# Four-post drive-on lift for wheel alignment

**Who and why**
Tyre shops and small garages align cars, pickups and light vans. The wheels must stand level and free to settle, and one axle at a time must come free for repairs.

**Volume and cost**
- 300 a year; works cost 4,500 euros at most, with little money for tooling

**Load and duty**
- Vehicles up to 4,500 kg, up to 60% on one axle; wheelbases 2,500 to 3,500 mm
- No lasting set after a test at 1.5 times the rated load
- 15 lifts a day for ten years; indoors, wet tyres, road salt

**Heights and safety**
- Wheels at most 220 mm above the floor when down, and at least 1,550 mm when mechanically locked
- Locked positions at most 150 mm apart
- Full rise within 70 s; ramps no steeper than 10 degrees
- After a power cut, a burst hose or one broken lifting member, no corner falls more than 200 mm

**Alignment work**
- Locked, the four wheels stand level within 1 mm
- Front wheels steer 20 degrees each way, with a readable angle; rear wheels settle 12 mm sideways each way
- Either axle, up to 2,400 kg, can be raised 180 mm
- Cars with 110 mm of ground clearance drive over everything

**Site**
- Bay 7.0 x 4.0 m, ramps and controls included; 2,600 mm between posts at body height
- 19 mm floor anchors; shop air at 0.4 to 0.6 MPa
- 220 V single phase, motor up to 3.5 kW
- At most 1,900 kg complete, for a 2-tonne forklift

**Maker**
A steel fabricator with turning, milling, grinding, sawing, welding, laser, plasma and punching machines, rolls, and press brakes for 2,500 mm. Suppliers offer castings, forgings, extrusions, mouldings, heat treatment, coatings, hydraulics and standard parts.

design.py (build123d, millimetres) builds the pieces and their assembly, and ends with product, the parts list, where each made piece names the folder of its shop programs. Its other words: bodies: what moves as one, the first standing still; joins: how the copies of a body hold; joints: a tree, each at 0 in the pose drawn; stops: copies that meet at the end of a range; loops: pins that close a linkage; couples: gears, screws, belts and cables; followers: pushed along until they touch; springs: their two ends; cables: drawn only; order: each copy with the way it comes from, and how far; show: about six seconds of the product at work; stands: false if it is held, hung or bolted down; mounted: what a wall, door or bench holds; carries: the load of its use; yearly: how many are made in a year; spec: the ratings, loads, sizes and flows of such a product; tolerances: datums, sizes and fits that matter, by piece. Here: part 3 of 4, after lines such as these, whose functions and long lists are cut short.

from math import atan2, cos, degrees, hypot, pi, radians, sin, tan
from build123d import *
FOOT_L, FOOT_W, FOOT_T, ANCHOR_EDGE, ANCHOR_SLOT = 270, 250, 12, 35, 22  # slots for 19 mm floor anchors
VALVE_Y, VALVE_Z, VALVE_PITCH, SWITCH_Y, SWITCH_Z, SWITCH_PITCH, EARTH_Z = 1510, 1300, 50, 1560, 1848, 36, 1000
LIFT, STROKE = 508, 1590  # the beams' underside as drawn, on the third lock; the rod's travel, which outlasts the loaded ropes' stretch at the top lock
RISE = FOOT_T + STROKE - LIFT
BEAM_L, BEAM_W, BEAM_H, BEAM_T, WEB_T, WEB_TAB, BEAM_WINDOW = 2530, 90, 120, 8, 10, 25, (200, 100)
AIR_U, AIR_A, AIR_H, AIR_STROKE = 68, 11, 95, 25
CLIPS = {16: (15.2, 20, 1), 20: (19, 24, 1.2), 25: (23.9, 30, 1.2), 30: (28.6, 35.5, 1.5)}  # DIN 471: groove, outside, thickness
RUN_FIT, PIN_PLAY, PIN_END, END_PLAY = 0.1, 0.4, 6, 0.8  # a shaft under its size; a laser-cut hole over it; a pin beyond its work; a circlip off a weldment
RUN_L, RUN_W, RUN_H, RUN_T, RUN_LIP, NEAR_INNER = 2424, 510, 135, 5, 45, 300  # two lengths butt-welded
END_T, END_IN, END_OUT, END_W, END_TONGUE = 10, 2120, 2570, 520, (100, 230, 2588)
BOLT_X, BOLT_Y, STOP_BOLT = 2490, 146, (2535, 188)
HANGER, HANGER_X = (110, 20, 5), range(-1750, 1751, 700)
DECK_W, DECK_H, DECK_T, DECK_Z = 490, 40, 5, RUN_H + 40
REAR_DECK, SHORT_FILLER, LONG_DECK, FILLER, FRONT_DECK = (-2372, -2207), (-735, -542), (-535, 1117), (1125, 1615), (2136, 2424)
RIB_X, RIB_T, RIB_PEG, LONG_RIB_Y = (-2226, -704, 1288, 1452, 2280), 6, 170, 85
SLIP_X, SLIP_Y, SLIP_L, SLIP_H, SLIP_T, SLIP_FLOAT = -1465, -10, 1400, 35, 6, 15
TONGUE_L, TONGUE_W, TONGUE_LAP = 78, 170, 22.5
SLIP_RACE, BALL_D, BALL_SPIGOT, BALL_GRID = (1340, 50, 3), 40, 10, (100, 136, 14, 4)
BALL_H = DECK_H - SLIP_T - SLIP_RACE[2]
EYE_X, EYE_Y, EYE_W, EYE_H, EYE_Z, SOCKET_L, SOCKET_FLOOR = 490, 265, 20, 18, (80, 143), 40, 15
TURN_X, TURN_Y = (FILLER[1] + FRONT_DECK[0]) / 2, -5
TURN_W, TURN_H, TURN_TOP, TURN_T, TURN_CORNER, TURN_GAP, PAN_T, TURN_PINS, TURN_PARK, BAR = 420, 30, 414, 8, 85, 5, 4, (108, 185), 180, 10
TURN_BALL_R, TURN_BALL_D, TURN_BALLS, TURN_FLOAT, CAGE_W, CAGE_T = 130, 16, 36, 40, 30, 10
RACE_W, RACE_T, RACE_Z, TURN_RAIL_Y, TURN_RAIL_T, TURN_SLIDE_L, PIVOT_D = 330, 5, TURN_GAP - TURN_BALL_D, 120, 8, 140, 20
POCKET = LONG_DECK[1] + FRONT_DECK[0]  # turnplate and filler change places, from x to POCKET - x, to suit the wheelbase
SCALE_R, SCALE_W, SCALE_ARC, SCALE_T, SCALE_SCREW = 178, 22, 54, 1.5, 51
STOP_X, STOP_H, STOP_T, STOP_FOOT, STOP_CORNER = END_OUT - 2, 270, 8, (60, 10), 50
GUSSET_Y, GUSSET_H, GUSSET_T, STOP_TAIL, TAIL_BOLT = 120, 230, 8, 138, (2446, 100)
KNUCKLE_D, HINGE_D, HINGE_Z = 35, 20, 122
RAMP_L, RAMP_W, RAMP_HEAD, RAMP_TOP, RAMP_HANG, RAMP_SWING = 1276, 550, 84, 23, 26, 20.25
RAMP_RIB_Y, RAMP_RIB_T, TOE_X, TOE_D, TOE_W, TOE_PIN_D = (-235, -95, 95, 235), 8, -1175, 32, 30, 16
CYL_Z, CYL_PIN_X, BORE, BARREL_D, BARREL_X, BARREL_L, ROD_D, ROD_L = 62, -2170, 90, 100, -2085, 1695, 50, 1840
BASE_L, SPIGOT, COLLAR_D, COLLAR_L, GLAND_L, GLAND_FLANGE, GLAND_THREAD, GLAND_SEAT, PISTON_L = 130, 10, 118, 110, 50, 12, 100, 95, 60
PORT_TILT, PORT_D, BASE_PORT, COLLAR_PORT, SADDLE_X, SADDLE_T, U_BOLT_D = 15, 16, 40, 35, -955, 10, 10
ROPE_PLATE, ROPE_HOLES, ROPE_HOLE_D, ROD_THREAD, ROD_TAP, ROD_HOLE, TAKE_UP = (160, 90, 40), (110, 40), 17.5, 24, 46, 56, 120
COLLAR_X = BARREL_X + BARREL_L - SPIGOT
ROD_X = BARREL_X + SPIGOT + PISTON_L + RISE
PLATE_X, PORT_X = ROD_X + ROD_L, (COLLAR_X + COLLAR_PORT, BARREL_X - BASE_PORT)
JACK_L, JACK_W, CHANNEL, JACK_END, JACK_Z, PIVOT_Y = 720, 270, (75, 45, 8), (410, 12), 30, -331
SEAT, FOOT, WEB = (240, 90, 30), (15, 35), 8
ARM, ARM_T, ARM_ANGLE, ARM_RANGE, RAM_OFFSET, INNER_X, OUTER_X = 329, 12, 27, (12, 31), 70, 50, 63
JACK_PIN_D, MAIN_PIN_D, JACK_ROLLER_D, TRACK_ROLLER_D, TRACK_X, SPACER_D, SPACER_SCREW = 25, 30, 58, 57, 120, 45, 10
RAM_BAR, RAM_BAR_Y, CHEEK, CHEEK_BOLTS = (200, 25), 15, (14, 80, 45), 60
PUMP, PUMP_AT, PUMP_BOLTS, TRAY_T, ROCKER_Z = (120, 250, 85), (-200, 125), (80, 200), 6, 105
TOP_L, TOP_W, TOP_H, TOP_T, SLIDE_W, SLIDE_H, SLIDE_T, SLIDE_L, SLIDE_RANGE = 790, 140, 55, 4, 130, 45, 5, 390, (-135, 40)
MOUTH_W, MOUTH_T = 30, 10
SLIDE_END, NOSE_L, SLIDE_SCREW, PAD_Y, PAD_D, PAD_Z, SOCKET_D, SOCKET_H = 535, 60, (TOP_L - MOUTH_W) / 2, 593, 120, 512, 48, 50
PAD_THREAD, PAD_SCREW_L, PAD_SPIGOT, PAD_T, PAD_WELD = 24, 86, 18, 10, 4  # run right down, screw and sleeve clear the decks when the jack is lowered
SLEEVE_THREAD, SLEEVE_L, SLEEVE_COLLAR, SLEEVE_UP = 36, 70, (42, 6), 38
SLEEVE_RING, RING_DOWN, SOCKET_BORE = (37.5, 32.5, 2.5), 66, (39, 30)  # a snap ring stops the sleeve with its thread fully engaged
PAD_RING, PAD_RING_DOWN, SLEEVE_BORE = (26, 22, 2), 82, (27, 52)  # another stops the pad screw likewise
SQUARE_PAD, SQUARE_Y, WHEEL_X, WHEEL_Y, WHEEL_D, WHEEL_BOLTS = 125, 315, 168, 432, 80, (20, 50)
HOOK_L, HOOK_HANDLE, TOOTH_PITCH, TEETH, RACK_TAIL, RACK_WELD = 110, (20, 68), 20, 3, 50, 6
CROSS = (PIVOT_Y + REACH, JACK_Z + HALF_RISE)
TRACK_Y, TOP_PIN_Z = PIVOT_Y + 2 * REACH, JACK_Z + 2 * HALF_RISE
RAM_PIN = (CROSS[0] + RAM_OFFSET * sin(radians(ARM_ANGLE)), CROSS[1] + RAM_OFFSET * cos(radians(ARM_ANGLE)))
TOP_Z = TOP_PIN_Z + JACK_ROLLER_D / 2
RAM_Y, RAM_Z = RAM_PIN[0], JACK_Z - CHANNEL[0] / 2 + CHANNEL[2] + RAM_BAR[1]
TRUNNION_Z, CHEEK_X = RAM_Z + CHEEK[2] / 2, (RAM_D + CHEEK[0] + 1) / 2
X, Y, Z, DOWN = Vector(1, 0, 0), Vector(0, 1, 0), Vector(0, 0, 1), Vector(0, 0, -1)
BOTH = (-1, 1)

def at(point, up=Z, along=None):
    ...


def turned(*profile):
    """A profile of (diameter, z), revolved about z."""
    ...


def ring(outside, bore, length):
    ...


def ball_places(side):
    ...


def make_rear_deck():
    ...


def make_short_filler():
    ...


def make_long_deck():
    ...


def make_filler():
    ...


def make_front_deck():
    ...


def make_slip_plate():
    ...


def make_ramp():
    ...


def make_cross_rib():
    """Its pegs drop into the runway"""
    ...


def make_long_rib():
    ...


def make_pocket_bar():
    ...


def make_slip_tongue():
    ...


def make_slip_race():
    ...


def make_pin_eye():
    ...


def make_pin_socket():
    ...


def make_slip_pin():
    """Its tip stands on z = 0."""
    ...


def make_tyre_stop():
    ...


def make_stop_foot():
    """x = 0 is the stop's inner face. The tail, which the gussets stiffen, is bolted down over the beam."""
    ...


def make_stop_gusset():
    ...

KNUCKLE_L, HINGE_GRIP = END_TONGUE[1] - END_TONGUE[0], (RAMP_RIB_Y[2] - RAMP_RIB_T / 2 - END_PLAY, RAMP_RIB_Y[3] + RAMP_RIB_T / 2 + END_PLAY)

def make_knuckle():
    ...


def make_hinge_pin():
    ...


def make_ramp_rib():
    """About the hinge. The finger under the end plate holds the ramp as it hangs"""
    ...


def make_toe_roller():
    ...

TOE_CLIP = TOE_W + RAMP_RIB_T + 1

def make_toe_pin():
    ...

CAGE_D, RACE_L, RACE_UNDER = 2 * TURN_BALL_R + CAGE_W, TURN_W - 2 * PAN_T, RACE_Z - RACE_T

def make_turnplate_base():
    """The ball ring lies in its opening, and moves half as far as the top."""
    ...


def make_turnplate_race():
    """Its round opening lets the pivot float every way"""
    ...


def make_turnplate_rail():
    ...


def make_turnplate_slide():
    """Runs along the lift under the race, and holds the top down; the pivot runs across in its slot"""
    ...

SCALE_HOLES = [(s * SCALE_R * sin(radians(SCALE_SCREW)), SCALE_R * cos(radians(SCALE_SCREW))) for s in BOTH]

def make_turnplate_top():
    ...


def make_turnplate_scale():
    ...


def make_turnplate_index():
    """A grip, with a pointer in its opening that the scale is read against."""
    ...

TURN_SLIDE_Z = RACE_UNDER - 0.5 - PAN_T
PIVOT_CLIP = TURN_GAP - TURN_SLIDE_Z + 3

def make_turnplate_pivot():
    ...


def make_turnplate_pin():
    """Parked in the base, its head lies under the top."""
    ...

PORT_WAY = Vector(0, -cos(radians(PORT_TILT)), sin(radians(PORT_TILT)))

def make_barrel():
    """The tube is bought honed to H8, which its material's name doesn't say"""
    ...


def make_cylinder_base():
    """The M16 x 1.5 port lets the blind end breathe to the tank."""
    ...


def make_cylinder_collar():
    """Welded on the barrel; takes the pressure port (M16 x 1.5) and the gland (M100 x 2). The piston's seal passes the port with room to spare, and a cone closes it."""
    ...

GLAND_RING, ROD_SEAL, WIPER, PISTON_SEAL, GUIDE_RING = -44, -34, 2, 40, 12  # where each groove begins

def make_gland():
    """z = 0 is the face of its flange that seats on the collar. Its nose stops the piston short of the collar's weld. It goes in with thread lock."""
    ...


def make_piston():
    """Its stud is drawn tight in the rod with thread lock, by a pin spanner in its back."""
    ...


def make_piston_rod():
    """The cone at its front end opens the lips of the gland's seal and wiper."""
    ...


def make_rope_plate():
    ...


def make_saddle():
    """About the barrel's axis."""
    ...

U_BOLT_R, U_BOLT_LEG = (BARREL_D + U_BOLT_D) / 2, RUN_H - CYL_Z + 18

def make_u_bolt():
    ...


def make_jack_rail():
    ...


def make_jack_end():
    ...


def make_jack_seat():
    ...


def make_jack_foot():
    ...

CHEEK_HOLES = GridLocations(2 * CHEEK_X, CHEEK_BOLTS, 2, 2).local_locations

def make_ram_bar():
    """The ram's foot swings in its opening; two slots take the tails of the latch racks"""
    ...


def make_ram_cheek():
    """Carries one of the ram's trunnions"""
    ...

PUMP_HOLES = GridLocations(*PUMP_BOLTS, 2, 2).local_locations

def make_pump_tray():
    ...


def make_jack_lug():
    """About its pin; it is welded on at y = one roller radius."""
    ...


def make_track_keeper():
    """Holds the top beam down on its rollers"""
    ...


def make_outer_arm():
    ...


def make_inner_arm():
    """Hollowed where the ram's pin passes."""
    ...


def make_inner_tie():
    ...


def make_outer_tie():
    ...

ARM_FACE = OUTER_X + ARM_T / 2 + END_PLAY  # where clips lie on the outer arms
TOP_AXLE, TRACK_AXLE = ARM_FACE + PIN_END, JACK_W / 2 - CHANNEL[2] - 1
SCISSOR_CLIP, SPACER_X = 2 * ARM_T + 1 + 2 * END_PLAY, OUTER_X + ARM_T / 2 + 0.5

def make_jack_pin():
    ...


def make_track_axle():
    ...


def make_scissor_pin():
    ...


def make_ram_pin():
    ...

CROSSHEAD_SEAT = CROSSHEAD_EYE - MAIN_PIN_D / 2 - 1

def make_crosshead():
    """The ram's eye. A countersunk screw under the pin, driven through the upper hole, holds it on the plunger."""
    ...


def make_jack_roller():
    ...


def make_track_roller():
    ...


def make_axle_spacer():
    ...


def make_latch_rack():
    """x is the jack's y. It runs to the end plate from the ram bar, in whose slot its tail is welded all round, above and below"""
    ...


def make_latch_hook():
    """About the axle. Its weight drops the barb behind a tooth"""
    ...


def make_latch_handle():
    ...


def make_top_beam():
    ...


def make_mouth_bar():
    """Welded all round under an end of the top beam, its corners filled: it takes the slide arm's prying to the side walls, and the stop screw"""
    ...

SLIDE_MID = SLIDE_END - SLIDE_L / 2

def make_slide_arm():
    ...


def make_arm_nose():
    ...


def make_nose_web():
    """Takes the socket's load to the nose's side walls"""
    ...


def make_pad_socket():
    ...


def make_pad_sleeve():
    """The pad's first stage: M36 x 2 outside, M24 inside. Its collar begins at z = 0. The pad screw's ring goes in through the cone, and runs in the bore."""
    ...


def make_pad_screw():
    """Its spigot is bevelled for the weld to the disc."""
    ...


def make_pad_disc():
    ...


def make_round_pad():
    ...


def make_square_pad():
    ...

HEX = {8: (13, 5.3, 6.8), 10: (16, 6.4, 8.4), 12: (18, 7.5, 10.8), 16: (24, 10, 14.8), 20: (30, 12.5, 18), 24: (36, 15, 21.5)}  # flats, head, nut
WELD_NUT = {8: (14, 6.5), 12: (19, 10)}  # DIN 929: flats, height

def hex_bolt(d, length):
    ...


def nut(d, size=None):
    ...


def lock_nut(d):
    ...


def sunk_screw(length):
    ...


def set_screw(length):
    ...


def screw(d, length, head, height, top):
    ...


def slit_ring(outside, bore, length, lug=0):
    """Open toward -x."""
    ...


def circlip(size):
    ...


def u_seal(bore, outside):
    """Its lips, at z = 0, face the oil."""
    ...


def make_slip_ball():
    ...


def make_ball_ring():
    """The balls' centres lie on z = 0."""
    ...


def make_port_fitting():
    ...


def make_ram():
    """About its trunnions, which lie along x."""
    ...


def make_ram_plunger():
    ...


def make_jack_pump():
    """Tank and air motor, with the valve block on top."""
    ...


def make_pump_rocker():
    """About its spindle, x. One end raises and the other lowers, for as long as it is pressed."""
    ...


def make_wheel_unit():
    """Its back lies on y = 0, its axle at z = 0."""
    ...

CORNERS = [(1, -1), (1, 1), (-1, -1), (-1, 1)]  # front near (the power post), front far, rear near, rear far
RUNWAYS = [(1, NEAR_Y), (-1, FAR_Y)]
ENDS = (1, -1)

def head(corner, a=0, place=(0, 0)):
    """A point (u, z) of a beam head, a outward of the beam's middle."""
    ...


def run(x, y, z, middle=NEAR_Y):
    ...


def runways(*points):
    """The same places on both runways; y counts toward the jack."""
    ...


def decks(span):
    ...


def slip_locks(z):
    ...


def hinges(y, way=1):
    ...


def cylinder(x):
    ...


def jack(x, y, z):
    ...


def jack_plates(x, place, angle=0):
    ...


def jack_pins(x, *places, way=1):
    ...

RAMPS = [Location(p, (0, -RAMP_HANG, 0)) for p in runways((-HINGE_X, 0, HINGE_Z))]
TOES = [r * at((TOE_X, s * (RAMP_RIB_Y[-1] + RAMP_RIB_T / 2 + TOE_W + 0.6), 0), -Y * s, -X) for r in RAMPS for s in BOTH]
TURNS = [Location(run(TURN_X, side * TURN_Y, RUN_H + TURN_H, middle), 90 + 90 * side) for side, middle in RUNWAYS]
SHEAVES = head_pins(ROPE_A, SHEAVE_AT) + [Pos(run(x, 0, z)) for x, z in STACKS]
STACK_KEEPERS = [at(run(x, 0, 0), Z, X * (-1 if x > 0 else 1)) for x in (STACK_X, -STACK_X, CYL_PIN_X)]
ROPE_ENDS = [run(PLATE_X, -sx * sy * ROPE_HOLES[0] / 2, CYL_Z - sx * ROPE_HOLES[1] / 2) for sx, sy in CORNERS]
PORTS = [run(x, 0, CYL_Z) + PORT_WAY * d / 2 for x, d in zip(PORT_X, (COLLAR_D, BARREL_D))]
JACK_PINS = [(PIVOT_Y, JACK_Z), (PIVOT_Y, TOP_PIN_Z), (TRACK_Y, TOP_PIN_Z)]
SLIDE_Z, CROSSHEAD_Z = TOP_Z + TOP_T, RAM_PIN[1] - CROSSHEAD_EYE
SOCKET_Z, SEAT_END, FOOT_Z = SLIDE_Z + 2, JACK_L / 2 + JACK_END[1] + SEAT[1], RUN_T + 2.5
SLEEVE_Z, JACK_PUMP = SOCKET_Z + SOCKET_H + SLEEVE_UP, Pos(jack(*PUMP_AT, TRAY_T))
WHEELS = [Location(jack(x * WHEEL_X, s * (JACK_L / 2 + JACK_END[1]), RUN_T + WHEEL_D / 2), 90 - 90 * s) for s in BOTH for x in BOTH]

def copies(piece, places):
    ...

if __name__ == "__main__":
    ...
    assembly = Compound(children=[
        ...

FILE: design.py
        *copies(make_rear_deck(), decks(REAR_DECK)),  # Rear deck
        *copies(make_short_filler(), decks(SHORT_FILLER)),  # Short filler
        *copies(make_long_deck(), decks(LONG_DECK)),  # Long deck
        *copies(make_filler(), decks(FILLER)),  # Filler
        *copies(make_front_deck(), decks(FRONT_DECK)),  # Front deck
        *copies(make_cross_rib(), [at(p, X, Y) for p in runways(*[(x, 0, RUN_H) for x in RIB_X])]),  # Cross rib
        *copies(make_long_rib(), [at(p, -Y, X) for p in runways(*[(sum(LONG_DECK) / 2, s * LONG_RIB_Y, RUN_H) for s in BOTH])]),  # Long rib
        *copies(make_pocket_bar(), [at(p, Z, Y) for p in runways(*[(x + s * (TURN_W / 2 + BAR / 2 + 2), 0, RUN_H) for x in (TURN_X, POCKET - TURN_X) for s in BOTH])]),  # Pocket bar
        *copies(make_slip_plate(), runways((SLIP_X, SLIP_Y, DECK_Z))),  # Slip plate
        *copies(make_slip_tongue(), runways(*[(SLIP_X + s * (SLIP_L / 2 + TONGUE_L / 2 - TONGUE_LAP), SLIP_Y, DECK_Z - 2 * SLIP_T) for s in BOTH])),  # Slip tongue

        *copies(make_slip_race(), runways(*[(SLIP_X, SLIP_Y + (k - 1.5) * BALL_GRID[1], RUN_H + BALL_H) for k in range(BALL_GRID[3])])),  # Slip race

        *copies(make_slip_ball(), [run(x, y, RUN_H, middle) for side, middle in RUNWAYS for x, y in ball_places(side)]),  # Slip ball
        *copies(make_pin_socket(), slip_locks(EYE_Z[0])),  # Pin socket
        *copies(make_pin_eye(), slip_locks(EYE_Z[1])),  # Pin eye

        *copies(make_slip_pin(), slip_locks(EYE_Z[0] + SOCKET_FLOOR)),  # Slip pin
        *copies(make_tyre_stop(), [at(p, X, Y) for p in runways((STOP_X, 0, BEAM_H + END_T))]),  # Tyre stop
        *copies(make_stop_foot(), runways((STOP_X, 0, BEAM_H + END_T))),  # Stop foot
        *copies(make_stop_gusset(), [at(p, -Y, X) for p in runways(*[(STOP_X, s * GUSSET_Y, BEAM_H + END_T + STOP_FOOT[1]) for s in BOTH])]),  # Stop gusset
        *copies(hex_bolt(12, 35), runways(*[(STOP_BOLT[0], s * STOP_BOLT[1], BEAM_H + END_T + STOP_FOOT[1]) for s in BOTH])),  # Stop bolt
        *copies(lock_nut(12), [at(p, DOWN, Y) for p in runways(*[(STOP_BOLT[0], s * STOP_BOLT[1], BEAM_H) for s in BOTH])]),  # Stop nut
        *copies(ring(20, 10.5, 2), runways(*[(TAIL_BOLT[0], s * TAIL_BOLT[1], BEAM_H + END_T + STOP_FOOT[1]) for s in BOTH])),  # Tail washer
        *copies(hex_bolt(10, 20), runways(*[(TAIL_BOLT[0], s * TAIL_BOLT[1], BEAM_H + END_T + STOP_FOOT[1] + 2) for s in BOTH])),  # Tail bolt, thread lock
        *copies(make_knuckle(), hinges(END_TONGUE[0])),  # Knuckle
        *copies(make_hinge_pin(), hinges(HINGE_GRIP[0] - PIN_END)),  # Hinge pin
        *copies(circlip(HINGE_D), hinges(HINGE_GRIP[0], -1) + hinges(HINGE_GRIP[1])),  # Hinge clip
        *copies(make_ramp(), [r * Pos(RAMP_HEAD - RAMP_L / 2, 0, RAMP_TOP) for r in RAMPS]),  # Ramp
        *copies(make_ramp_rib(), [r * at((0, y, 0), -Y, X) for r in RAMPS for y in RAMP_RIB_Y]),  # Ramp rib
        *copies(make_toe_roller(), [p * Pos(0, 0, 0.3) for p in TOES]),  # Toe roller
        *copies(make_toe_pin(), TOES),  # Toe pin
        *copies(circlip(TOE_PIN_D), [p * Pos(0, 0, TOE_CLIP) for p in TOES]),  # Toe clip

        *copies(make_turnplate_base(), TURNS),  # Turnplate base
        *copies(make_turnplate_index(), [t * Pos(0, TURN_W / 2, -12) for t in TURNS]),  # Turnplate index
        *copies(make_turnplate_race(), [t * Pos(0, 0, RACE_UNDER) for t in TURNS]),  # Turnplate race
        *copies(make_turnplate_rail(), [t * Pos(0, s * TURN_RAIL_Y, -TURN_H) for t in TURNS for s in BOTH]),  # Turnplate rail
        *copies(make_turnplate_slide(), [t * Pos(0, 0, TURN_SLIDE_Z) for t in TURNS]),  # Turnplate slide
        *copies(make_ball_ring(), [t * Pos(0, 0, RACE_Z + TURN_BALL_D / 2) for t in TURNS]),  # Ball ring
        *copies(make_turnplate_top(), [t * Pos(0, 0, TURN_GAP) for t in TURNS]),  # Turnplate top
        *copies(make_turnplate_pivot(), [t * at((0, 0, TURN_GAP), DOWN, X) for t in TURNS]),  # Turnplate pivot
        *copies(ring(37, 21, 3), [t * at((0, 0, TURN_SLIDE_Z), DOWN) for t in TURNS]),  # Pivot washer
        *copies(circlip(PIVOT_D), [t * at((0, 0, TURN_GAP - PIVOT_CLIP), DOWN, X) for t in TURNS]),  # Pivot clip
        *copies(make_turnplate_scale(), [t * Pos(0, 0, TURN_GAP + TURN_T) for t in TURNS]),  # Turnplate scale
        *copies(screw(4, 8, 7.6, 2.2, 3.5), [t * Pos(*p, TURN_GAP + TURN_T + SCALE_T) for t in TURNS for p in SCALE_HOLES]),  # Scale screw, thread lock
        *copies(make_turnplate_pin(), [t * Pos(s * TURN_PINS[0], TURN_PINS[1], TURN_GAP + TURN_T) for t in TURNS for s in BOTH]),  # Turnplate pin

        cylinder(BARREL_X) * make_barrel(),  # Barrel-1
        cylinder(BARREL_X) * make_cylinder_base(),  # Cylinder base-1
        cylinder(COLLAR_X) * make_cylinder_collar(),  # Cylinder collar-1
        cylinder(COLLAR_X + COLLAR_L) * make_gland(),  # Gland-1
        cylinder(COLLAR_X + COLLAR_L + GLAND_RING + 1.8) * Torus(GLAND_SEAT / 2 - 1, 1.5),  # Gland ring-1
        cylinder(COLLAR_X + COLLAR_L + ROD_SEAL + 0.5) * u_seal(ROD_D, ROD_D + 10),  # Rod seal-1
        cylinder(COLLAR_X + COLLAR_L + WIPER + 0.2) * turned((ROD_D - 0.8, 0), (ROD_D + 8, 0), (ROD_D + 8, 4.6), (ROD_D + 5, 4.6), (ROD_D + 1, 8), (ROD_D - 0.8, 8)),  # Wiper-1
        cylinder(ROD_X - PISTON_L) * make_piston(),  # Piston-1
        cylinder(ROD_X - PISTON_L + PISTON_SEAL + 7.5) * Rot(180, 0, 0) * u_seal(BORE - 10, BORE),  # Piston seal-1
        cylinder(ROD_X - PISTON_L + GUIDE_RING + 0.1) * slit_ring(BORE - RUN_FIT, BORE - 3, 15),  # Guide ring-1
        cylinder(ROD_X) * make_piston_rod(),  # Piston rod-1
        cylinder(PLATE_X) * make_rope_plate(),  # Rope plate-1
        cylinder(PLATE_X + ROPE_PLATE[2]) * hex_bolt(ROD_THREAD, 80),  # Rod bolt, thread lock-1
        *copies(turned((0, -40), (16, -40), (16, TAKE_UP), (20, TAKE_UP + 4), (20, TAKE_UP + 80), (0, TAKE_UP + 80)), [at(p, X) for p in ROPE_ENDS]),  # Rope stud
        *copies(nut(16), [at(p + X * x, X, Y) for x in (ROPE_PLATE[2], -HEX[16][2]) for p in ROPE_ENDS]),  # Rope nut
        *copies(make_port_fitting(), [at(p, PORT_WAY) for p in PORTS]),  # Port fitting
        at(run(SADDLE_X, 0, CYL_Z), X, Y) * make_saddle(),  # Saddle-1
        Pos(run(SADDLE_X, 0, CYL_Z)) * make_u_bolt(),  # U-bolt-1
        *copies(lock_nut(U_BOLT_D), [run(SADDLE_X, s * U_BOLT_R, RUN_H) for s in BOTH]),  # U-bolt nut

        *copies(make_jack_rail(), [at(jack(s * JACK_W / 2, 0, JACK_Z), -X * s, Y) for s in BOTH]),  # Jack rail
        *copies(make_jack_end(), [at(jack(0, s * JACK_L / 2, JACK_Z), Y * s, -X * s) for s in BOTH]),  # Jack end
        *copies(make_jack_seat(), [jack(0, s * (SEAT_END - SEAT[1] / 2), FOOT_Z + FOOT[1]) for s in BOTH]),  # Jack seat
        *copies(make_jack_foot(), [jack(0, s * (SEAT_END - FOOT[0] / 2), FOOT_Z) for s in BOTH]),  # Jack foot
        Pos(jack(0, RAM_Y, RAM_Z)) * make_ram_bar(),  # Ram bar-1
        *copies(make_jack_lug(), jack_plates(OUTER_X, JACK_PINS[0], 90) + jack_plates(INNER_X, JACK_PINS[1])),  # Jack lug
        *copies(make_latch_rack(), jack_plates(INNER_X, (0, 0))),  # Latch rack
        *copies(make_wheel_unit(), WHEELS),  # Wheel unit
        *copies(ring(WHEEL_D, 14.3, 22), [w * at((0, WHEEL_Y - JACK_L / 2 - JACK_END[1] - 11, 0), Y) for w in WHEELS]),  # Jack wheel
        *copies(hex_bolt(8, 20), [w * at((0, -JACK_END[1], z - RUN_T - WHEEL_D / 2), -Y, X) for w in WHEELS for z in WHEEL_BOLTS]),  # Wheel bolt
        *copies(make_ram_cheek(), [jack(s * CHEEK_X, RAM_Y, RAM_Z) for s in BOTH]),  # Ram cheek
        Pos(jack(0, RAM_Y, TRUNNION_Z)) * make_ram(),  # Ram-1
        Pos(jack(0, RAM_Y, CROSSHEAD_Z)) * make_ram_plunger(),  # Ram plunger-1
        *copies(screw(8, 60, 13, 8, 13), [Pos(jack(0, RAM_Y, RAM_Z + CHEEK[2])) * p for p in CHEEK_HOLES]),  # Ram screw
        Pos(jack(*PUMP_AT, 0)) * make_pump_tray(),  # Pump tray-1
        JACK_PUMP * make_jack_pump(),  # Jack pump-1
        JACK_PUMP * Pos(0, 0, ROCKER_Z) * make_pump_rocker(),  # Pump rocker-1
        *copies(hex_bolt(8, 16), [JACK_PUMP * p * at((0, 0, -TRAY_T), DOWN) for p in PUMP_HOLES]),  # Pump bolt, thread lock
        Pos(jack(0, RAM_Y, CROSSHEAD_Z)) * make_crosshead(),  # Crosshead-1
        Pos(jack(0, RAM_Y, CROSSHEAD_Z + CROSSHEAD_SEAT)) * sunk_screw(25),  # Crosshead screw, thread lock-1
        at(jack(-TOP_AXLE, *RAM_PIN), X) * make_ram_pin(),  # Ram pin-1
        *copies(make_inner_arm(), jack_plates(INNER_X, CROSS, ARM_ANGLE)),  # Inner arm
        *copies(make_outer_arm(), jack_plates(OUTER_X, CROSS, -ARM_ANGLE)),  # Outer arm
        Location(jack(0, *CROSS), (ARM_ANGLE, 0, 0)) * Pos(0, -220, 5) * make_inner_tie(),  # Inner tie-1
        Location(jack(0, *CROSS), (-ARM_ANGLE, 0, 0)) * Pos(0, -220, 15) * make_outer_tie(),  # Outer tie-1
        *copies(make_scissor_pin(), jack_pins(ARM_FACE, CROSS, way=-1)),  # Scissor pin
        *copies(circlip(MAIN_PIN_D), jack_pins(ARM_FACE - SCISSOR_CLIP, CROSS, way=-1) + jack_pins(ARM_FACE, RAM_PIN)),  # Large clip
        *copies(make_jack_pin(), [at(jack(-TOP_AXLE, *p), X) for p in JACK_PINS]),  # Jack pin
        at(jack(-TRACK_AXLE, TRACK_Y, JACK_Z), X) * make_track_axle(),  # Track axle-1
        *copies(circlip(JACK_PIN_D), jack_pins(ARM_FACE, *JACK_PINS)),  # Jack clip
        *copies(make_jack_roller(), jack_pins(OUTER_X - ARM_T / 2, JACK_PINS[2])),  # Jack roller
        *copies(make_track_roller(), jack_pins(TRACK_X - ARM_T / 2, (TRACK_Y, JACK_Z))),  # Track roller
        *copies(make_axle_spacer(), jack_pins(SPACER_X, (TRACK_Y, JACK_Z))),  # Axle spacer
        *copies(set_screw(8), [jack(s * (SPACER_X + SPACER_SCREW), TRACK_Y, JACK_Z + (MAIN_PIN_D - RUN_FIT) / 2 + 8) for s in BOTH]),  # Spacer screw, thread lock
        *copies(make_latch_hook(), jack_plates(INNER_X, (TRACK_Y, JACK_Z))),  # Latch hook
        Pos(jack(0, TRACK_Y + HOOK_HANDLE[0], JACK_Z + HOOK_HANDLE[1])) * make_latch_handle(),  # Latch handle-1
        at(jack(0, 0, TOP_Z), Z, Y) * make_top_beam(),  # Top beam-1
        at(jack(0, 0, TOP_PIN_Z), X, Y) * make_track_keeper(),  # Track keeper-1
        *copies(make_square_pad(), [jack(0, s * SQUARE_Y, TOP_Z + TOP_H) for s in BOTH]),  # Square pad
        *copies(make_slide_arm(), [at(jack(0, s * SLIDE_MID, SLIDE_Z), Z, Y * s) for s in BOTH]),  # Slide arm
        *copies(make_mouth_bar(), [jack(0, s * SLIDE_SCREW, TOP_Z - MOUTH_T) for s in BOTH]),  # Mouth bar
        *copies(screw(10, 20, 16, 10, 16), [at(jack(0, s * SLIDE_SCREW, TOP_Z - MOUTH_T), DOWN) for s in BOTH]),  # Slide screw, thread lock
        *copies(make_arm_nose(), [at(jack(0, s * (SLIDE_END + NOSE_L / 2), SLIDE_Z), Z, Y * s) for s in BOTH]),  # Arm nose
        *copies(make_nose_web(), [at(jack(0, s * (PAD_Y - SOCKET_D / 2), SLIDE_Z + SLIDE_H / 2), -Y * s, X) for s in BOTH]),  # Nose web
        *copies(make_pad_socket(), [jack(0, s * PAD_Y, SOCKET_Z) for s in BOTH]),  # Pad socket
        *copies(make_pad_sleeve(), [jack(0, s * PAD_Y, SLEEVE_Z) for s in BOTH]),  # Pad sleeve
        *copies(slit_ring(*SLEEVE_RING), [jack(0, s * PAD_Y, SLEEVE_Z - RING_DOWN) for s in BOTH]),  # Sleeve ring
        *copies(make_pad_screw(), [jack(0, s * PAD_Y, PAD_Z) for s in BOTH]),  # Pad screw
        *copies(slit_ring(*PAD_RING), [jack(0, s * PAD_Y, PAD_Z - PAD_RING_DOWN) for s in BOTH]),  # Pad ring
        *copies(make_pad_disc(), [jack(0, s * PAD_Y, PAD_Z) for s in BOTH]),  # Pad disc
        *copies(make_round_pad(), [jack(0, s * PAD_Y, PAD_Z) for s in BOTH]),  # Round pad
    ])

# What the pieces are, how they go together and how they move

S235, S355, C45, BAR_STEEL = "mild steel S235", "structural steel S355", "steel C45", "free-cutting steel 11SMnPb30"
PIN_STEEL, WEAR_PLATE = "alloy steel 42CrMo4", "wear steel 450 HB"  # both are bought quenched and tempered: yield 650 and 1,200 MPa
DARK, GREY, LIGHT, PALE, ZINC, BLACK = "#8c8c8c paint", "#a4a4a4 paint", "#cccccc paint", "#ececec paint", "zinc steel", "blackened steel"

MADE = [
    (S235, GREY, "Power post, Post, Post tie, Unit bracket"),
    (S235, DARK, "Sheave cover, Turnplate pivot"),
    (WEAR_PLATE, DARK, "Turnplate top"),
    (S355, GREY, "Cross beam, Beam web, Inner head plate, Outer head plate, Middle plate, Head floor, Head bridge"),
    (S355, LIGHT, "Base plate, Top plate, Top doubler, Filler, Tyre stop, Stop foot, Stop gusset, Slip plate, Slip tongue"),
    (S355, PALE, "Near front runway, Near rear runway, Far front runway, Far rear runway, Stringer, Near chord, Far chord, Near end plate, Far end plate, Near sole, Far sole"),
    (S355, PALE, "Rear deck, Short filler, Long deck, Front deck, Ramp, Ramp rib"),
    (S235, PALE, "Kerb, Saddle, Hose hanger, Cross rib, Long rib, Pocket bar, Pin socket, Knuckle"),
    (S235, LIGHT, "Pin eye, Turnplate base, Turnplate index, Turnplate rail"),
    (S355, ZINC, "Ladder, Ladder stud, Rope plate, Lock plate, Pad disc, Ram cheek, Slide arm, Arm nose, Nose web, Pad socket"),
    (S235, ZINC, "Pin keeper, Pawl spacer, Front spacer, Rear spacer, Slip pin, U-bolt, Axle spacer, Turnplate slide"),
    (C45, BLACK, "Sheave, Jack roller, Track roller, Pad sleeve"),
    (WEAR_PLATE, BLACK, "Lock pawl, Slack pawl"),
    (WEAR_PLATE, LIGHT, "Latch hook, Latch rack, Turnplate race, Slip race"),
    (C45, ZINC, "Hinge pin, Toe pin, Guide pin"),
    (PIN_STEEL, "steel", "Piston"),
    (PIN_STEEL, BLACK, "Head pin, Stack pin, Pawl pin, Jack pin, Track axle, Scissor pin, Ram pin"),
    (BAR_STEEL, ZINC, "Rope roller, Toe roller, Turnplate pin"),
    ("phosphor bronze", "bronze", "Stack washer"),
    ("PA6", "#d8d8d8 plastic", "Slider"),
    ("stainless steel 304", "stainless steel", "Turnplate scale"),
    (S355, "black paint", "Barrel, Cylinder base, Cylinder collar"),
    ("cast iron", "cast iron", "Gland"),
    ("hardened shaft steel", "chrome", "Piston rod"),
    (S355, LIGHT, "Jack rail, Jack end, Jack seat, Jack foot, Ram bar, Jack lug, Latch handle, Top beam, Track keeper, Crosshead, Pump tray"),
    (S355, GREY, "Inner arm, Outer arm, Inner tie, Outer tie"),
    ("rubber NBR", "black rubber", "Round pad, Square pad"),
    (S355, LIGHT, "Mouth bar"),
    (PIN_STEEL, ZINC, "Pad screw"),
]
STANDARD = {
    "Ladder nut": "ISO4032 M20", "Rope nut": "ISO4032 M16", "U-bolt nut": "ISO7040 M10", "Stop nut": "ISO7040 M12", "Runway washer": "ISO7089 M12", "Runway bolt, thread lock": "ISO4017 M12x35",
    "Rod bolt, thread lock": "ISO4017 M24x80", "Rope keeper, thread lock": "ISO4017 M10x110", "Tail bolt, thread lock": "ISO4017 M10x20", "Tail washer": "ISO7089 M10", "Pivot washer": "ISO7089 M20",
    "Pump bolt, thread lock": "ISO4017 M8x16", "Spacer screw, thread lock": "ISO4026 M8x8",
    "Manifold bolt": "ISO4017 M8x20", "Wheel bolt": "ISO4017 M8x20", "Ram screw": "ISO4762 M8x60", "Slide screw, thread lock": "ISO4762 M10x20", "Valve screw": "ISO4762 M5x30", "Switch screw": "ISO4762 M5x12",
    "Unit bolt, thread lock": "ISO4017 M8x16", "Keeper bolt, thread lock": "ISO4017 M8x12", "Lock bolt, thread lock": "ISO10642 M8x20", "Lock screw, thread lock": "ISO4026 M8x10",
    "Stop bolt": "ISO4017 M12x35", "Earth screw": "ISO7045 M5x8",
    "Cover screw, thread lock": "ISO7380 M6x10", "Scale screw, thread lock": "ISO7380 M4x8", "Crosshead screw, thread lock": "ISO10642 M8x25", "Roller dowel": "ISO2338 10x70", "Spring anchor": "ISO2338 10x55",
    "Gland ring": "ORING 90x3", "Cable gland": "GLAND M12",
}


def thread(d, pitch, start, end, male=False):
    return {"male": male, "d": d, "pitch": pitch, "from": start, "to": end}


def unit(name, finish, grams, *threads, material="steel", **more):
    return {"bought": name, "finish": finish, "material": material, "grams": grams, "threads": list(threads), **more}


POWER = "hydraulic power unit 220 V 3 kW, 7.5 l/min, with contactor, overload, earth terminal, check, relief (200 bar), throttle and release valves and 9 l tank"
LIMIT = "limit switch with adjustable roller lever 250 V 5 A, normally closed, insulated case"
AIR, JACK_RAM = "air cylinder 20 x 25, single acting, spring return", "hydraulic cylinder 10 t, 700 bar, single acting, 43 x 93, trunnion mounted, with burst valve"
JACK_POWER = "air-hydraulic pump 0.7 l, with air coupler, check and relief (480 bar) valves and a spring-centred rocker"
JACK_WHEEL = "spring-loaded polyamide wheel 80, 400 N"  # it carries only the empty jack, and spares the rail's paint
BOUGHT = {
    "Pump motor": unit(POWER, "#484848 paint", 24000), "Oil tank": unit(POWER, LIGHT, 5000), "Release lever": unit(POWER, ZINC, 180), "Up button": unit(POWER, "black plastic", 15, material="PA6"),
    "Air valve": unit("3/2 push-button air valve 8 bar", "aluminium", 150), "Air button": unit("3/2 push-button air valve 8 bar", "black plastic", 15, material="PA6"),
    "Limit switch": unit(LIMIT, "black plastic", 200, *[thread(5, 0.8, (0, 0, s * SWITCH_PITCH / 2), (12, 0, s * SWITCH_PITCH / 2)) for s in BOTH]),
    "Switch lever": unit(LIMIT, ZINC, 25), "Earth lug": unit("ring terminal M5 for 2.5 mm2, with toothed washer", ZINC, 2),
    **{name: unit(f"weld nut DIN 929 M{d}", "steel", d, thread(d, pitch, (0, 0, 0), (0, 0, WELD_NUT[d][1]))) for name, d, pitch in (("Unit nut", 8, 1.25), ("Beam nut", 12, 1.75))},
    "Air cylinder": unit(AIR, "aluminium", 120, thread(12, 1.75, (0, 0, 0), (0, 0, -9), True)), "Air rod": unit(AIR, "stainless steel", 50),
    "Air manifold": unit("push-in air manifold, 5 x 6 mm", "aluminium", 100, thread(8, 1.25, (0, 0, 0), (0, 0, 14))),
    "Slider screw, thread lock": unit("shoulder screw 10 x 10, M8 x 8", ZINC, 18, thread(8, 1.25, (0, 0, 0), (0, 0, -8), True)),
    "Rope head": unit("swaged button end for 11 mm wire rope", BLACK, 180),
    "Rope stud": unit("swaged stud end M16 for 11 mm wire rope", ZINC, 300, thread(16, 2, (0, 0, TAKE_UP - 2), (0, 0, -40), True)),
    "Pawl spring": unit("extension spring 2 x 16 x 80 with loops, 2.2 N/mm", ZINC, 32, material="spring steel", flexible=True),
    "Slip ball": unit("ball transfer unit 25 with plain spigot, 5 kN", ZINC, 270),
    "Ball ring": unit("thrust ball and cage assembly, 36 hardened balls 16 on a 260 circle", "steel", 900),
    "Sleeve ring": unit("snap ring DIN 7993 A 35", BLACK, 4, material="spring steel", flexible=True),
    "Pad ring": unit("snap ring DIN 7993 A 24", BLACK, 2, material="spring steel", flexible=True),
    "Sheave bush": unit("self-lubricating bush 40 x 50 x 20, graphite-plugged bronze, 100 MPa", "bronze", 110, material="phosphor bronze"),
    "Port fitting": unit("hose nipple M16 x 1.5 taper, with burst valve", ZINC, 110, thread(PORT_D, 1.5, (0, 0, 0), (0, 0, -11), True)),
    "Grommet": unit("grommet 30 x 40", "black rubber", 8, material="rubber NBR"),
    "Rod seal": unit("polyurethane U-seal 50 x 60 x 7", "black rubber", 5, material="TPU"), "Piston seal": unit("polyurethane U-seal 80 x 90 x 7", "black rubber", 9, material="TPU"),
    "Wiper": unit("wiper ISO 6195 A 50 x 58 x 5", "black rubber", 3, material="rubber NBR"), "Guide ring": unit("split guide ring 90 x 87 x 15", "brown plastic", 12, material="PTFE", flexible=True),
    "Ram": unit(JACK_RAM, GREY, 1900), "Ram plunger": unit(JACK_RAM, "chrome", 1500, thread(8, 1.25, (0, 0, 0), (0, 0, -16))),
    "Jack pump": unit(JACK_POWER, GREY, 6000, *[thread(8, 1.25, tuple(p.position), tuple(p.position + Z * 14)) for p in PUMP_HOLES]), "Pump rocker": unit(JACK_POWER, DARK, 300),
    "Wheel unit": unit(JACK_WHEEL, GREY, 700, *[thread(8, 1.25, (0, 0, z - RUN_T - WHEEL_D / 2), (0, 14, z - RUN_T - WHEEL_D / 2)) for z in WHEEL_BOLTS]),
    "Jack wheel": unit(JACK_WHEEL, "black plastic", 120, material="PA6"),
    **{name: unit(f"circlip DIN 471 {size} x {CLIPS[size][2]}", BLACK, size / 12, material="spring steel", flexible=True)
       for name, size in (("Toe clip", 16), ("Pawl clip", 20), ("Guide clip", 20), ("Hinge clip", 20), ("Pivot clip", 20), ("Jack clip", 25), ("Large clip", 30))},
}
pieces = {name: {"folder": name.lower().replace(" ", "_").replace("-", "_"), "material": material, "finish": finish} for material, finish, names in MADE for name in names.split(", ")}
pieces.update({name: {"bought": size, **({"finish": ZINC} if " M" in size and "ISO" in size else {})} for name, size in STANDARD.items()}, **BOUGHT)
pieces["Scale screw, thread lock"].update(finish="stainless steel", material="stainless steel 304")  # A2, like the scale that wet tyres drip on
pieces["Gland"]["threads"] = [thread(GLAND_THREAD, 2, (0, 0, -5), (0, 0, -24), True)]
pieces["Cylinder collar"]["threads"] = [thread(GLAND_THREAD, 2, (0, 0, COLLAR_L), (0, 0, COLLAR_L - 25))]
pieces["Piston"]["threads"] = [thread(ROD_THREAD, 3, (0, 0, PISTON_L + 6), (0, 0, PISTON_L + 40), True)]
pieces["Piston rod"]["threads"] = [thread(ROD_THREAD, 3, (0, 0, 0), (0, 0, ROD_TAP))]
pieces["Pad screw"]["threads"] = [thread(PAD_THREAD, 3, (0, 0, -PAD_T), (0, 0, -PAD_SCREW_L), True)]
pieces["Pad sleeve"]["threads"] = [thread(PAD_THREAD, 3, (0, 0, SLEEVE_COLLAR[1]), (0, 0, SLEEVE_BORE[1] - SLEEVE_L)), thread(SLEEVE_THREAD, 2, (0, 0, -6), (0, 0, -SLEEVE_L), True)]
pieces["Pad socket"]["threads"] = [thread(SLEEVE_THREAD, 2, (0, 0, SOCKET_BORE[1]), (0, 0, SOCKET_H))]

joins, everything = [], []


def n(piece, *numbers):
    return [f"{piece}-{k}" for k in numbers or (1,)]


def nth(piece, k, each=1):
    """The k-th set, from 0, of so many copies."""
    return n(piece, *range(k * each + 1, (k + 1) * each + 1))


def put(names, way=None, travel=0, join=None, to=(), **more):
    """One step of the assembly; each copy is joined to all of 'to'."""
    everything.extend(name for name in names if name[0] != "@")
    joins.extend([name, other, join] for name in names for other in to)
    return {"put": names, **({"from": tuple(way), "travel": travel} if way else {}), **more}


def weld(names, way, travel, *to):
    """MIG fillet or butt welds, along the whole seam."""
    return put(names, way, travel, "weld", [name for group in to for name in group])


def group(name, *steps):
    return {"group": name, "steps": list(steps)}


def post_steps(k):
    post = n("Post", k) if k else n("Power post")
    joins.extend([[*nth("Top plate", k), *post, "weld"]] + [[*n("Unit bracket"), *post, "weld"]] * (k == 0))
    fittings = [group("bracket", put(n("Unit bracket")), weld(n("Unit nut", 1, 2, 3, 4), Y, 30, n("Unit bracket"))), put(["@bracket"], -Y, 20),
                put(n("Limit switch") + n("Switch lever"), path=[(32, 0, 0), (0, 150, 0)]), put(n("Switch screw", 1, 2) + n("Cable gland"), -X, 20),
                put(n("Air valve") + n("Air button"), -X, 20), put(n("Valve screw", 1, 2), -X, 35), put(n("Earth lug"), -X, 10), put(n("Earth screw"), -X, 15)] if k == 0 else []
    return group(f"post {k}", put(nth("Base plate", k)), weld(post, Z, 20, nth("Base plate", k)), weld(nth("Post tie", k), -Y * CORNERS[k][1], 20, post, nth("Base plate", k)),
                 group(f"top {k}", put(nth("Top plate", k)), weld(nth("Top doubler", k), DOWN, 20, nth("Top plate", k))), put([f"@top {k}"], Z, 20), *fittings)


def head_welds(k):
    """Jig pins hold the plates' holes in line."""
    (sx, sy), beam, floor, middle = CORNERS[k], nth("Cross beam", k // 2), nth("Head floor", k), nth("Middle plate", k)
    inner, outer = nth("Inner head plate", k), nth("Outer head plate", k)
    return [weld(floor, Y * sy, 20, beam), weld(middle, Y * sy, 20, beam, floor), weld(nth("Head bridge", k), Z, 20, middle),
            weld(inner, -X * sx, 20, nth("Beam web", k // 2), nth("Head bridge", k)), weld(outer, X * sx, 20, beam, floor, nth("Head bridge", k))]


def guide_pin(k, j):
    """Its inner clip is fitted on the bench, its outer one once it is through the head."""
    side, pin = X * CORNERS[k][0], 3 * k + j
    return [group(f"guide pin {pin}", put(n("Guide pin", pin)), put(n("Guide clip", pin), -side, 10)), put([f"@guide pin {pin}"], -side, 110), put(n("Guide clip", pin + 12), side, 10)]


def head_ladder(k):
    """With the beam bolted in place, the ladder is hooked on the lock pawl and shut in by two guide pins, until its post takes the stud."""
    return [group(f"ladder {k}", put(nth("Ladder", k)), weld(nth("Ladder stud", k), Z, 50, nth("Ladder", k)), put(nth("Ladder nut", k), Z, 80)),
            put([f"@ladder {k}"], Y * CORNERS[k][1], 70), *guide_pin(k, 1), *guide_pin(k, 2)]


def head_parts(k):
    out, side = Y * CORNERS[k][1], X * CORNERS[k][0]
    steps = [put(nth("Air cylinder", k) + nth("Air rod", k), Z, 270), put(nth("Lock pawl", k), out, 260),
             group(f"slack pawl {k}", put(nth("Slack pawl", k)), put(nth("Roller dowel", k), side, 50, "press", nth("Slack pawl", k)), put(nth("Rope roller", k), -side, 35),
                   put(nth("Pawl spring", k), side, 20)),
             put([f"@slack pawl {k}"], out, 200), put(nth("Spring anchor", k), side, 60, "press", nth("Outer head plate", k)), put(nth("Pawl spacer", k, 2), out, 130),
             put(nth("Pawl pin", k, 2), -side, 105), put(nth("Pawl clip", k, 2), side, 10)]
    for j, s in enumerate(BOTH):
        steps += [put(nth("Slider", 2 * k + j), side * s, 20), put(nth("Slider screw, thread lock", 2 * k + j, 2), side * s, 20)]
    return steps


def head_sheave(k):
    """The sheave is lifted into the head in a bight of its rope."""
    sx, sy = CORNERS[k]
    return [put([f"@sheave {k}"], path=[(0, 0, -240), (0, -sy * 100, 0), (sx * 300, 0, 0)]), put(nth("Stack washer", k, 2), DOWN, 165), put(nth("Head pin", k), -X, 110), put(nth("Pin keeper", k), Z, 30),
            put(nth("Keeper bolt, thread lock", k, 2), -X, 15), *guide_pin(k, 3), put(nth("Sheave cover", k), Z, 30), put(nth("Cover screw, thread lock", k, 2), Z, 15)]


def stack_pin(k):
    return [put(nth("Stack pin", k), DOWN, 145), put(nth("Pin keeper", k + 4), STACK_KEEPERS[k].x_axis.direction, 20), put(nth("Keeper bolt, thread lock", k + 4, 2), DOWN, 15)]


def stack(sheaves, washer, spacer, *path):
    """Washers and sheaves in turn, from the first washer up, and the spacer on top."""
    names = [name for j, k in enumerate(sheaves) for name in (f"@sheave {k}", *n("Stack washer", washer + j + 1))]
    return [put([name], path=path) for name in n("Stack washer", washer) + names + n(spacer)]


def runway_welds(r):
    side, name = RUNWAYS[r][0], ("Near", "Far")[r]
    front, rear = n(f"{name} front runway"), n(f"{name} rear runway")
    steps = [put(front), weld(rear, -X, 20, front)]
    for j, (e, half) in enumerate(zip(ENDS, (front, rear))):
        plate, webs = nth(f"{name} end plate", j), nth("Stringer", 2 * r + j, 2)
        steps += [weld(plate, X * e, 330, half), weld(webs, DOWN, 140, half, plate), weld(nth(f"{name} sole", j), DOWN, 20, half, webs)]
    joins.extend([a, b, "weld"] for a, b in zip(nth("Stringer", 2 * r, 2), nth("Stringer", 2 * r + 1, 2)))
    steps += [weld(n(f"{name} chord"), DOWN, 30, front, rear, n("Stringer", 3 * r + 2, 3 * r + 4))]
    ribs = nth("Cross rib", r, 5)
    for deck, under, on in (("Rear deck", ribs[:1], rear), ("Long deck", nth("Long rib", r, 2), rear + front), ("Front deck", ribs[4:], front)):
        steps += [group(f"{deck} {r}", put(nth(deck, r)), weld(under, DOWN, 50, nth(deck, r))), put([f"@{deck} {r}"], Z, 20)]
        joins.extend([nth(deck, r)[0], half, "weld"] for half in on)
    steps += [weld(nth("Pocket bar", r, 4), Z, 20, front), weld(nth("Pin socket", r, 2), -Y * side, 20, rear), weld(nth("Knuckle", r, 2), -X, 20, nth(f"{name} end plate", 1))]
    return steps


def runway_parts(r):
    side, front, rear = RUNWAYS[r][0], n(f"{('Near', 'Far')[r]} front runway"), n(f"{('Near', 'Far')[r]} rear runway")
    plate, ribs, top, base = nth("Slip plate", r), nth("Cross rib", r, 5), nth("Turnplate top", r), nth("Turnplate base", r)
    stop, foot, race = nth("Tyre stop", r), nth("Stop foot", r), nth("Turnplate race", r)
    toes = [step for j, s in enumerate(BOTH) for step in (
        put(nth("Toe roller", 2 * r + j), Y * s, 35), put(nth("Toe pin", 2 * r + j), Y * s, 50), put(nth("Toe clip", 2 * r + j), -Y * s, 10))]
    pins = [step for j, s in enumerate(BOTH) for step in (
        put(nth("Hinge pin", 2 * r + j), Y * s, 170), put(nth("Hinge clip", 2 * r + j), -Y * s, 10), put(nth("Hinge clip", 2 * r + j + 4), Y * s, 10))]
    joins.extend([[*nth("Short filler", r), *rear, "rests"], [*nth("Filler", r), *front, "rests"], [*base, *front, "rests"]])
    return [put(nth("Slip ball", r, len(ball_places(side))), Z, 20, "rests", rear),
            group(f"slip plate {r}", put(plate), weld(nth("Slip tongue", r, 2) + nth("Slip race", r, BALL_GRID[3]), DOWN, 40, plate), weld(nth("Pin eye", r, 2), -Y * side, 20, plate)),
            put([f"@slip plate {r}"], path=[(18, 0, 0), (0, 0, 50)]), put(nth("Slip pin", r, 2), Z, 90),
            group(f"short filler {r}", put(nth("Short filler", r)), weld(ribs[1:2], DOWN, 50, nth("Short filler", r))), put([f"@short filler {r}"], Z, 50),
            group(f"filler {r}", put(nth("Filler", r)), weld(ribs[2:4], DOWN, 50, nth("Filler", r))), put([f"@filler {r}"], Z, 50),
            group(f"turnplate top {r}", put(top), weld(nth("Turnplate pivot", r), DOWN, 20, top), put(nth("Turnplate scale", r), Z, 10), put(nth("Scale screw, thread lock", r, 2), Z, 12)),
            group(f"turnplate {r}", put(base), weld(nth("Turnplate index", r), -Y * side, 20, base), weld(race, DOWN, 25, base), weld(nth("Turnplate rail", r, 2), DOWN, 25, race, base),
                  put(nth("Ball ring", r), Z, 20, "rests", race), put([f"@turnplate top {r}"], Z, 40),
                  put(nth("Turnplate slide", r), DOWN, 25), put(nth("Pivot washer", r), DOWN, 25), put(nth("Pivot clip", r), DOWN, 25), put(nth("Turnplate pin", r, 2), Z, 40)), put([f"@turnplate {r}"], Z, 50),
            group(f"stop {r}", put(stop), weld(foot, -X, 20, stop), weld(nth("Stop gusset", r, 2), -X, 150, stop, foot)), put([f"@stop {r}"], Z, 20),
            put(nth("Stop bolt", r, 2), Z, 40), put(nth("Stop nut", r, 2), DOWN, 20), put(nth("Tail washer", r, 2), Z, 10), put(nth("Tail bolt, thread lock", r, 2), Z, 25),
            group(f"ramp {r}", put(nth("Ramp", r)), weld(nth("Ramp rib", r, 4), RAMPS[r].z_axis.direction * -1, 30, nth("Ramp", r)), *toes),
            put([f"@ramp {r}"], -X, 100), *pins]


def cylinder_steps():
    joins.extend([["Barrel-1", "Cylinder base-1", "weld"]])
    return [group("piston", put(n("Piston")), put(n("Piston seal"), X, 30), put(n("Guide ring"), -X, 30), put(n("Piston rod"), X, 50)),
            group("gland", put(n("Gland")), put(n("Gland ring"), -X, 15), put(n("Rod seal"), -X, 30), put(n("Wiper"), X, 15)),
            group("cylinder", put(n("Barrel")), put(n("Cylinder base"), -X, 20), weld(n("Cylinder collar"), X, 20, n("Barrel")), put(["@piston"], X, 750), put(["@gland"], X, 1300),
                  put(n("Rope plate"), X, 10), put(n("Rod bolt, thread lock"), X, 90), put(n("Port fitting", 1, 2), PORT_WAY, 15))]


def jack_steps():
    rails, ends, inner, outer, lugs = n("Jack rail", 1, 2), n("Jack end", 1, 2), n("Inner arm", 1, 2), n("Outer arm", 1, 2), n("Jack lug", 1, 2, 3, 4)

    def sideways(piece, first, travel, *then):
        """A pair, each from its own side."""
        return [put(n(piece, first + j), path=[(s * travel, 0, 0), *then]) for j, s in enumerate(BOTH)]

    steps = [
        group("inner arms", put(n("Inner tie")), *[weld([arm], X * s, 20, n("Inner tie")) for arm, s in zip(inner, BOTH)]),
        group("outer arms", put(n("Outer tie")), *[weld([arm], X * s, 20, n("Outer tie")) for arm, s in zip(outer, BOTH)]),
        group("ram", put(n("Ram") + n("Ram plunger")), *sideways("Ram cheek", 1, 20), put(n("Crosshead"), Z, 10), put(n("Crosshead screw, thread lock"), Z, 70)),
        group("latch", put(n("Latch handle")), weld(n("Latch hook", 2), -X, 130, n("Latch handle")), weld(n("Latch hook"), -X, 30, n("Latch handle"))),
        group("top beam", put(n("Top beam")), weld(n("Mouth bar", 1, 2), DOWN, 20, n("Top beam")), weld(lugs[2:] + n("Track keeper"), DOWN, 20, n("Top beam")),
              put(n("Square pad", 1, 2), Z, 10, "glue", n("Top beam")))]
    base = [put(n("Ram bar")), *[weld([rail], X * s, 50, n("Ram bar")) for rail, s in zip(rails, BOTH)], weld(n("Latch rack", 1, 2), Z, 40, n("Ram bar"))]
    for j, s in enumerate(BOTH):
        base += [weld([ends[j]], Y * s, 20, rails, n("Latch rack", 1, 2) * j), weld(nth("Jack seat", j), Y * s, 20, [ends[j]]), weld(nth("Jack foot", j), DOWN, 20, nth("Jack seat", j))]
    base += [weld(lugs[:2], Z, 80, ends[:1]), weld(n("Pump tray"), -X, 20, rails[:1])]
    for k in range(4):
        way = Y * BOTH[k // 2]
        base += [put(nth("Wheel unit", k) + nth("Jack wheel", k), way, 20), put(nth("Wheel bolt", k, 2), -way, 25)]
    base += [put(["@ram"], Z, 80), put(nth("Ram screw", 0, 4), Z, 65), put(n("Jack pump") + n("Pump rocker"), Z, 80), put(nth("Pump bolt, thread lock", 0, 4), DOWN, 20),
             *sideways("Track roller", 1, -39, (0, 0, 80)), *sideways("Axle spacer", 1, -24, (0, 0, 80)), put(["@inner arms"], Z, 330), put(n("Jack pin"), X, 220), *sideways("Jack clip", 1, 12, (0, 0, 70)),
             put(["@outer arms"], Z, 350), *sideways("Scissor pin", 1, 40), *sideways("Large clip", 1, -10, (0, -120, 0)), put(n("Ram pin"), X, 160), *sideways("Large clip", 3, 12),
             put(["@latch"], path=[(0, 0, 140), (0, 300, 0)]), put(n("Track axle"), X, 270), put(n("Spacer screw, thread lock", 1, 2), Z, 15),
             put(["@top beam"], Z, 60), put(n("Jack pin", 2), X, 160), *sideways("Jack clip", 3, 12), *sideways("Jack roller", 1, 20), put(n("Jack pin", 3), X, 160), *sideways("Jack clip", 5, 12)]
    for j, s in enumerate(BOTH):
        steps += [group(f"slide arm {j}", put(nth("Slide arm", j)), weld(nth("Arm nose", j), Y * s, 20, nth("Slide arm", j)),
                        weld(nth("Nose web", j), Y * s, 40, nth("Arm nose", j)), weld(nth("Pad socket", j), Y * s, 30, nth("Arm nose", j))),
                  group(f"pad {j}", put(nth("Pad screw", j)), weld(nth("Pad disc", j), Z, 15, nth("Pad screw", j)), put(nth("Round pad", j), Z, 10, "glue", nth("Pad disc", j)))]
        base += [put([f"@slide arm {j}"], Y * s, 270), put(nth("Slide screw, thread lock", j), DOWN, 22), put(nth("Pad sleeve", j), Z, 50), put(nth("Sleeve ring", j), DOWN, 30), put([f"@pad {j}"], Z, 50),
                 put(nth("Pad ring", j), DOWN, 70)]
    return steps + [group("jack", *base), put(["@jack"], Z, 200)]


# Weldments are coated before anything is fitted to them
order = [group(f"sheave {k}", put(nth("Sheave", k)), put(nth("Sheave bush", k), p.z_axis.direction, 30, "press", nth("Sheave", k))) for k, p in enumerate(SHEAVES)]
order += cylinder_steps()
joins.extend([name, other, "weld"] for name, x in zip(nth("Hose hanger", 0, len(HANGER_X)), HANGER_X) for other in (("Near front runway-1", "Stringer-1") if x > 0 else ("Near rear runway-1", "Stringer-3")))
order += [group("near runway", *runway_welds(0), weld(n("Kerb"), Z, 20, n("Near front runway"), n("Near rear runway")), weld(n("Saddle"), DOWN, 130, n("Near rear runway")),
                put(nth("Hose hanger", 0, len(HANGER_X)), path=[(0, 25, 0), (0, 0, -20)]), put(n("Grommet", 1, 2, 3), -Y, 15), put(n("Air manifold"), X, 220), put(n("Manifold bolt"), DOWN, 25),
                put(["@cylinder"], path=[(115, 0, 0), (0, 0, -130)]), *stack_pin(2), put(n("U-bolt"), DOWN, 110), put(n("U-bolt nut", 1, 2), Z, 25),
                *stack((8, 9), 14, "Rear spacer", (-200, 0, 0)), *stack_pin(1)),
          group("far runway", *runway_welds(1)), put(["@near runway"])]
for j, e in enumerate(ENDS):
    order += [group(f"beam {j}", put(nth("Cross beam", j)), weld(nth("Beam nut", j, 2), -X * e, 90, nth("Cross beam", j)), weld(nth("Beam web", j), -X * e, 20, nth("Cross beam", j)),
                    *head_welds(2 * j), *head_welds(2 * j + 1), *head_parts(2 * j), *head_parts(2 * j + 1)), put([f"@beam {j}"], path=[(e * 40, 0, 0), (0, 0, -150)]),
              put(nth("Runway washer", j, 2), Z, 10), put(nth("Runway bolt, thread lock", j, 2), Z, 40)]
# Each rope goes stud first down through its top plate and the empty head, and along the beam. The rear ones pass over the rear stack and drop into its grooves
for k, (sx, sy) in enumerate(CORNERS):
    order += [post_steps(k), *head_ladder(k), put([f"@post {k}"], path=[(0, 0, 80), (0, sy * 200, 0)]), put(nth("Ladder nut", k + 4), Z, 50),
              put(nth("Rope head", k), Z, 80, "rests", nth("Top plate", k)), *head_sheave(k)]  # swaged on its rope, which pulls it down
order += [*stack(range(4, 8), 9, "Front spacer", (-350, 0, 0), (0, 0, -130)), *stack_pin(0), put(nth("Rope keeper, thread lock", 0, 4), DOWN, 120)]

# With its lock screws eased the far runway slides along the beams; it is set once, to the jack, and counts as fixed
order += [put(["@far runway"], Z, 140), put(n("Lock plate", 1, 2, 3, 4), DOWN, 10), put(n("Lock bolt, thread lock", *range(1, 9)), DOWN, 25), put(n("Lock screw, thread lock", 1, 2, 3, 4), DOWN, 15),
          group("rope studs", put(n("Rope stud", 1, 2, 3, 4)), put(n("Rope nut", 1, 2, 3, 4), -X, 100)), put(["@rope studs"], X, 90), put(n("Rope nut", 5, 6, 7, 8), -X, 45),
          put(n("Pump motor") + n("Oil tank") + n("Release lever") + n("Up button"), -Y, 30), put(n("Unit bolt, thread lock", 1, 2, 3, 4), -Y, 17),
          *runway_parts(0), *runway_parts(1), *jack_steps()]

bodies, joints, stops, followers, couples = {}, [], [], [], []


def joint(name, kind, on, members, point, axis, span=None, ends=(), **more):
    """A body and the joint that it moves on. ends: (value, the two copies that meet there)."""
    bodies[name] = members
    joints.append({"name": name, "type": kind, "on": on, "moves": name, "at": tuple(point), "axis": tuple(axis), **({"range": span} if span else {}), **more})
    stops.extend({"joint": name, "at": value, "between": pair} for value, pair in ends)


RELEASED = {f"air {k}": AIR_STROKE for k in range(4)}
RAMPS_UP = {f"ramp {r}": RAMP_SWING for r in range(2)}
joint("lift", "slide", "frame", [], head(CORNERS[0]), Z, [FOOT_T - LIFT, RISE], [(FOOT_T - LIFT, ["Inner head plate-1", "Base plate-1"])],
      after={**RELEASED, **RAMPS_UP}, holds_by=["Lock pawl-1", "Ladder-1"])
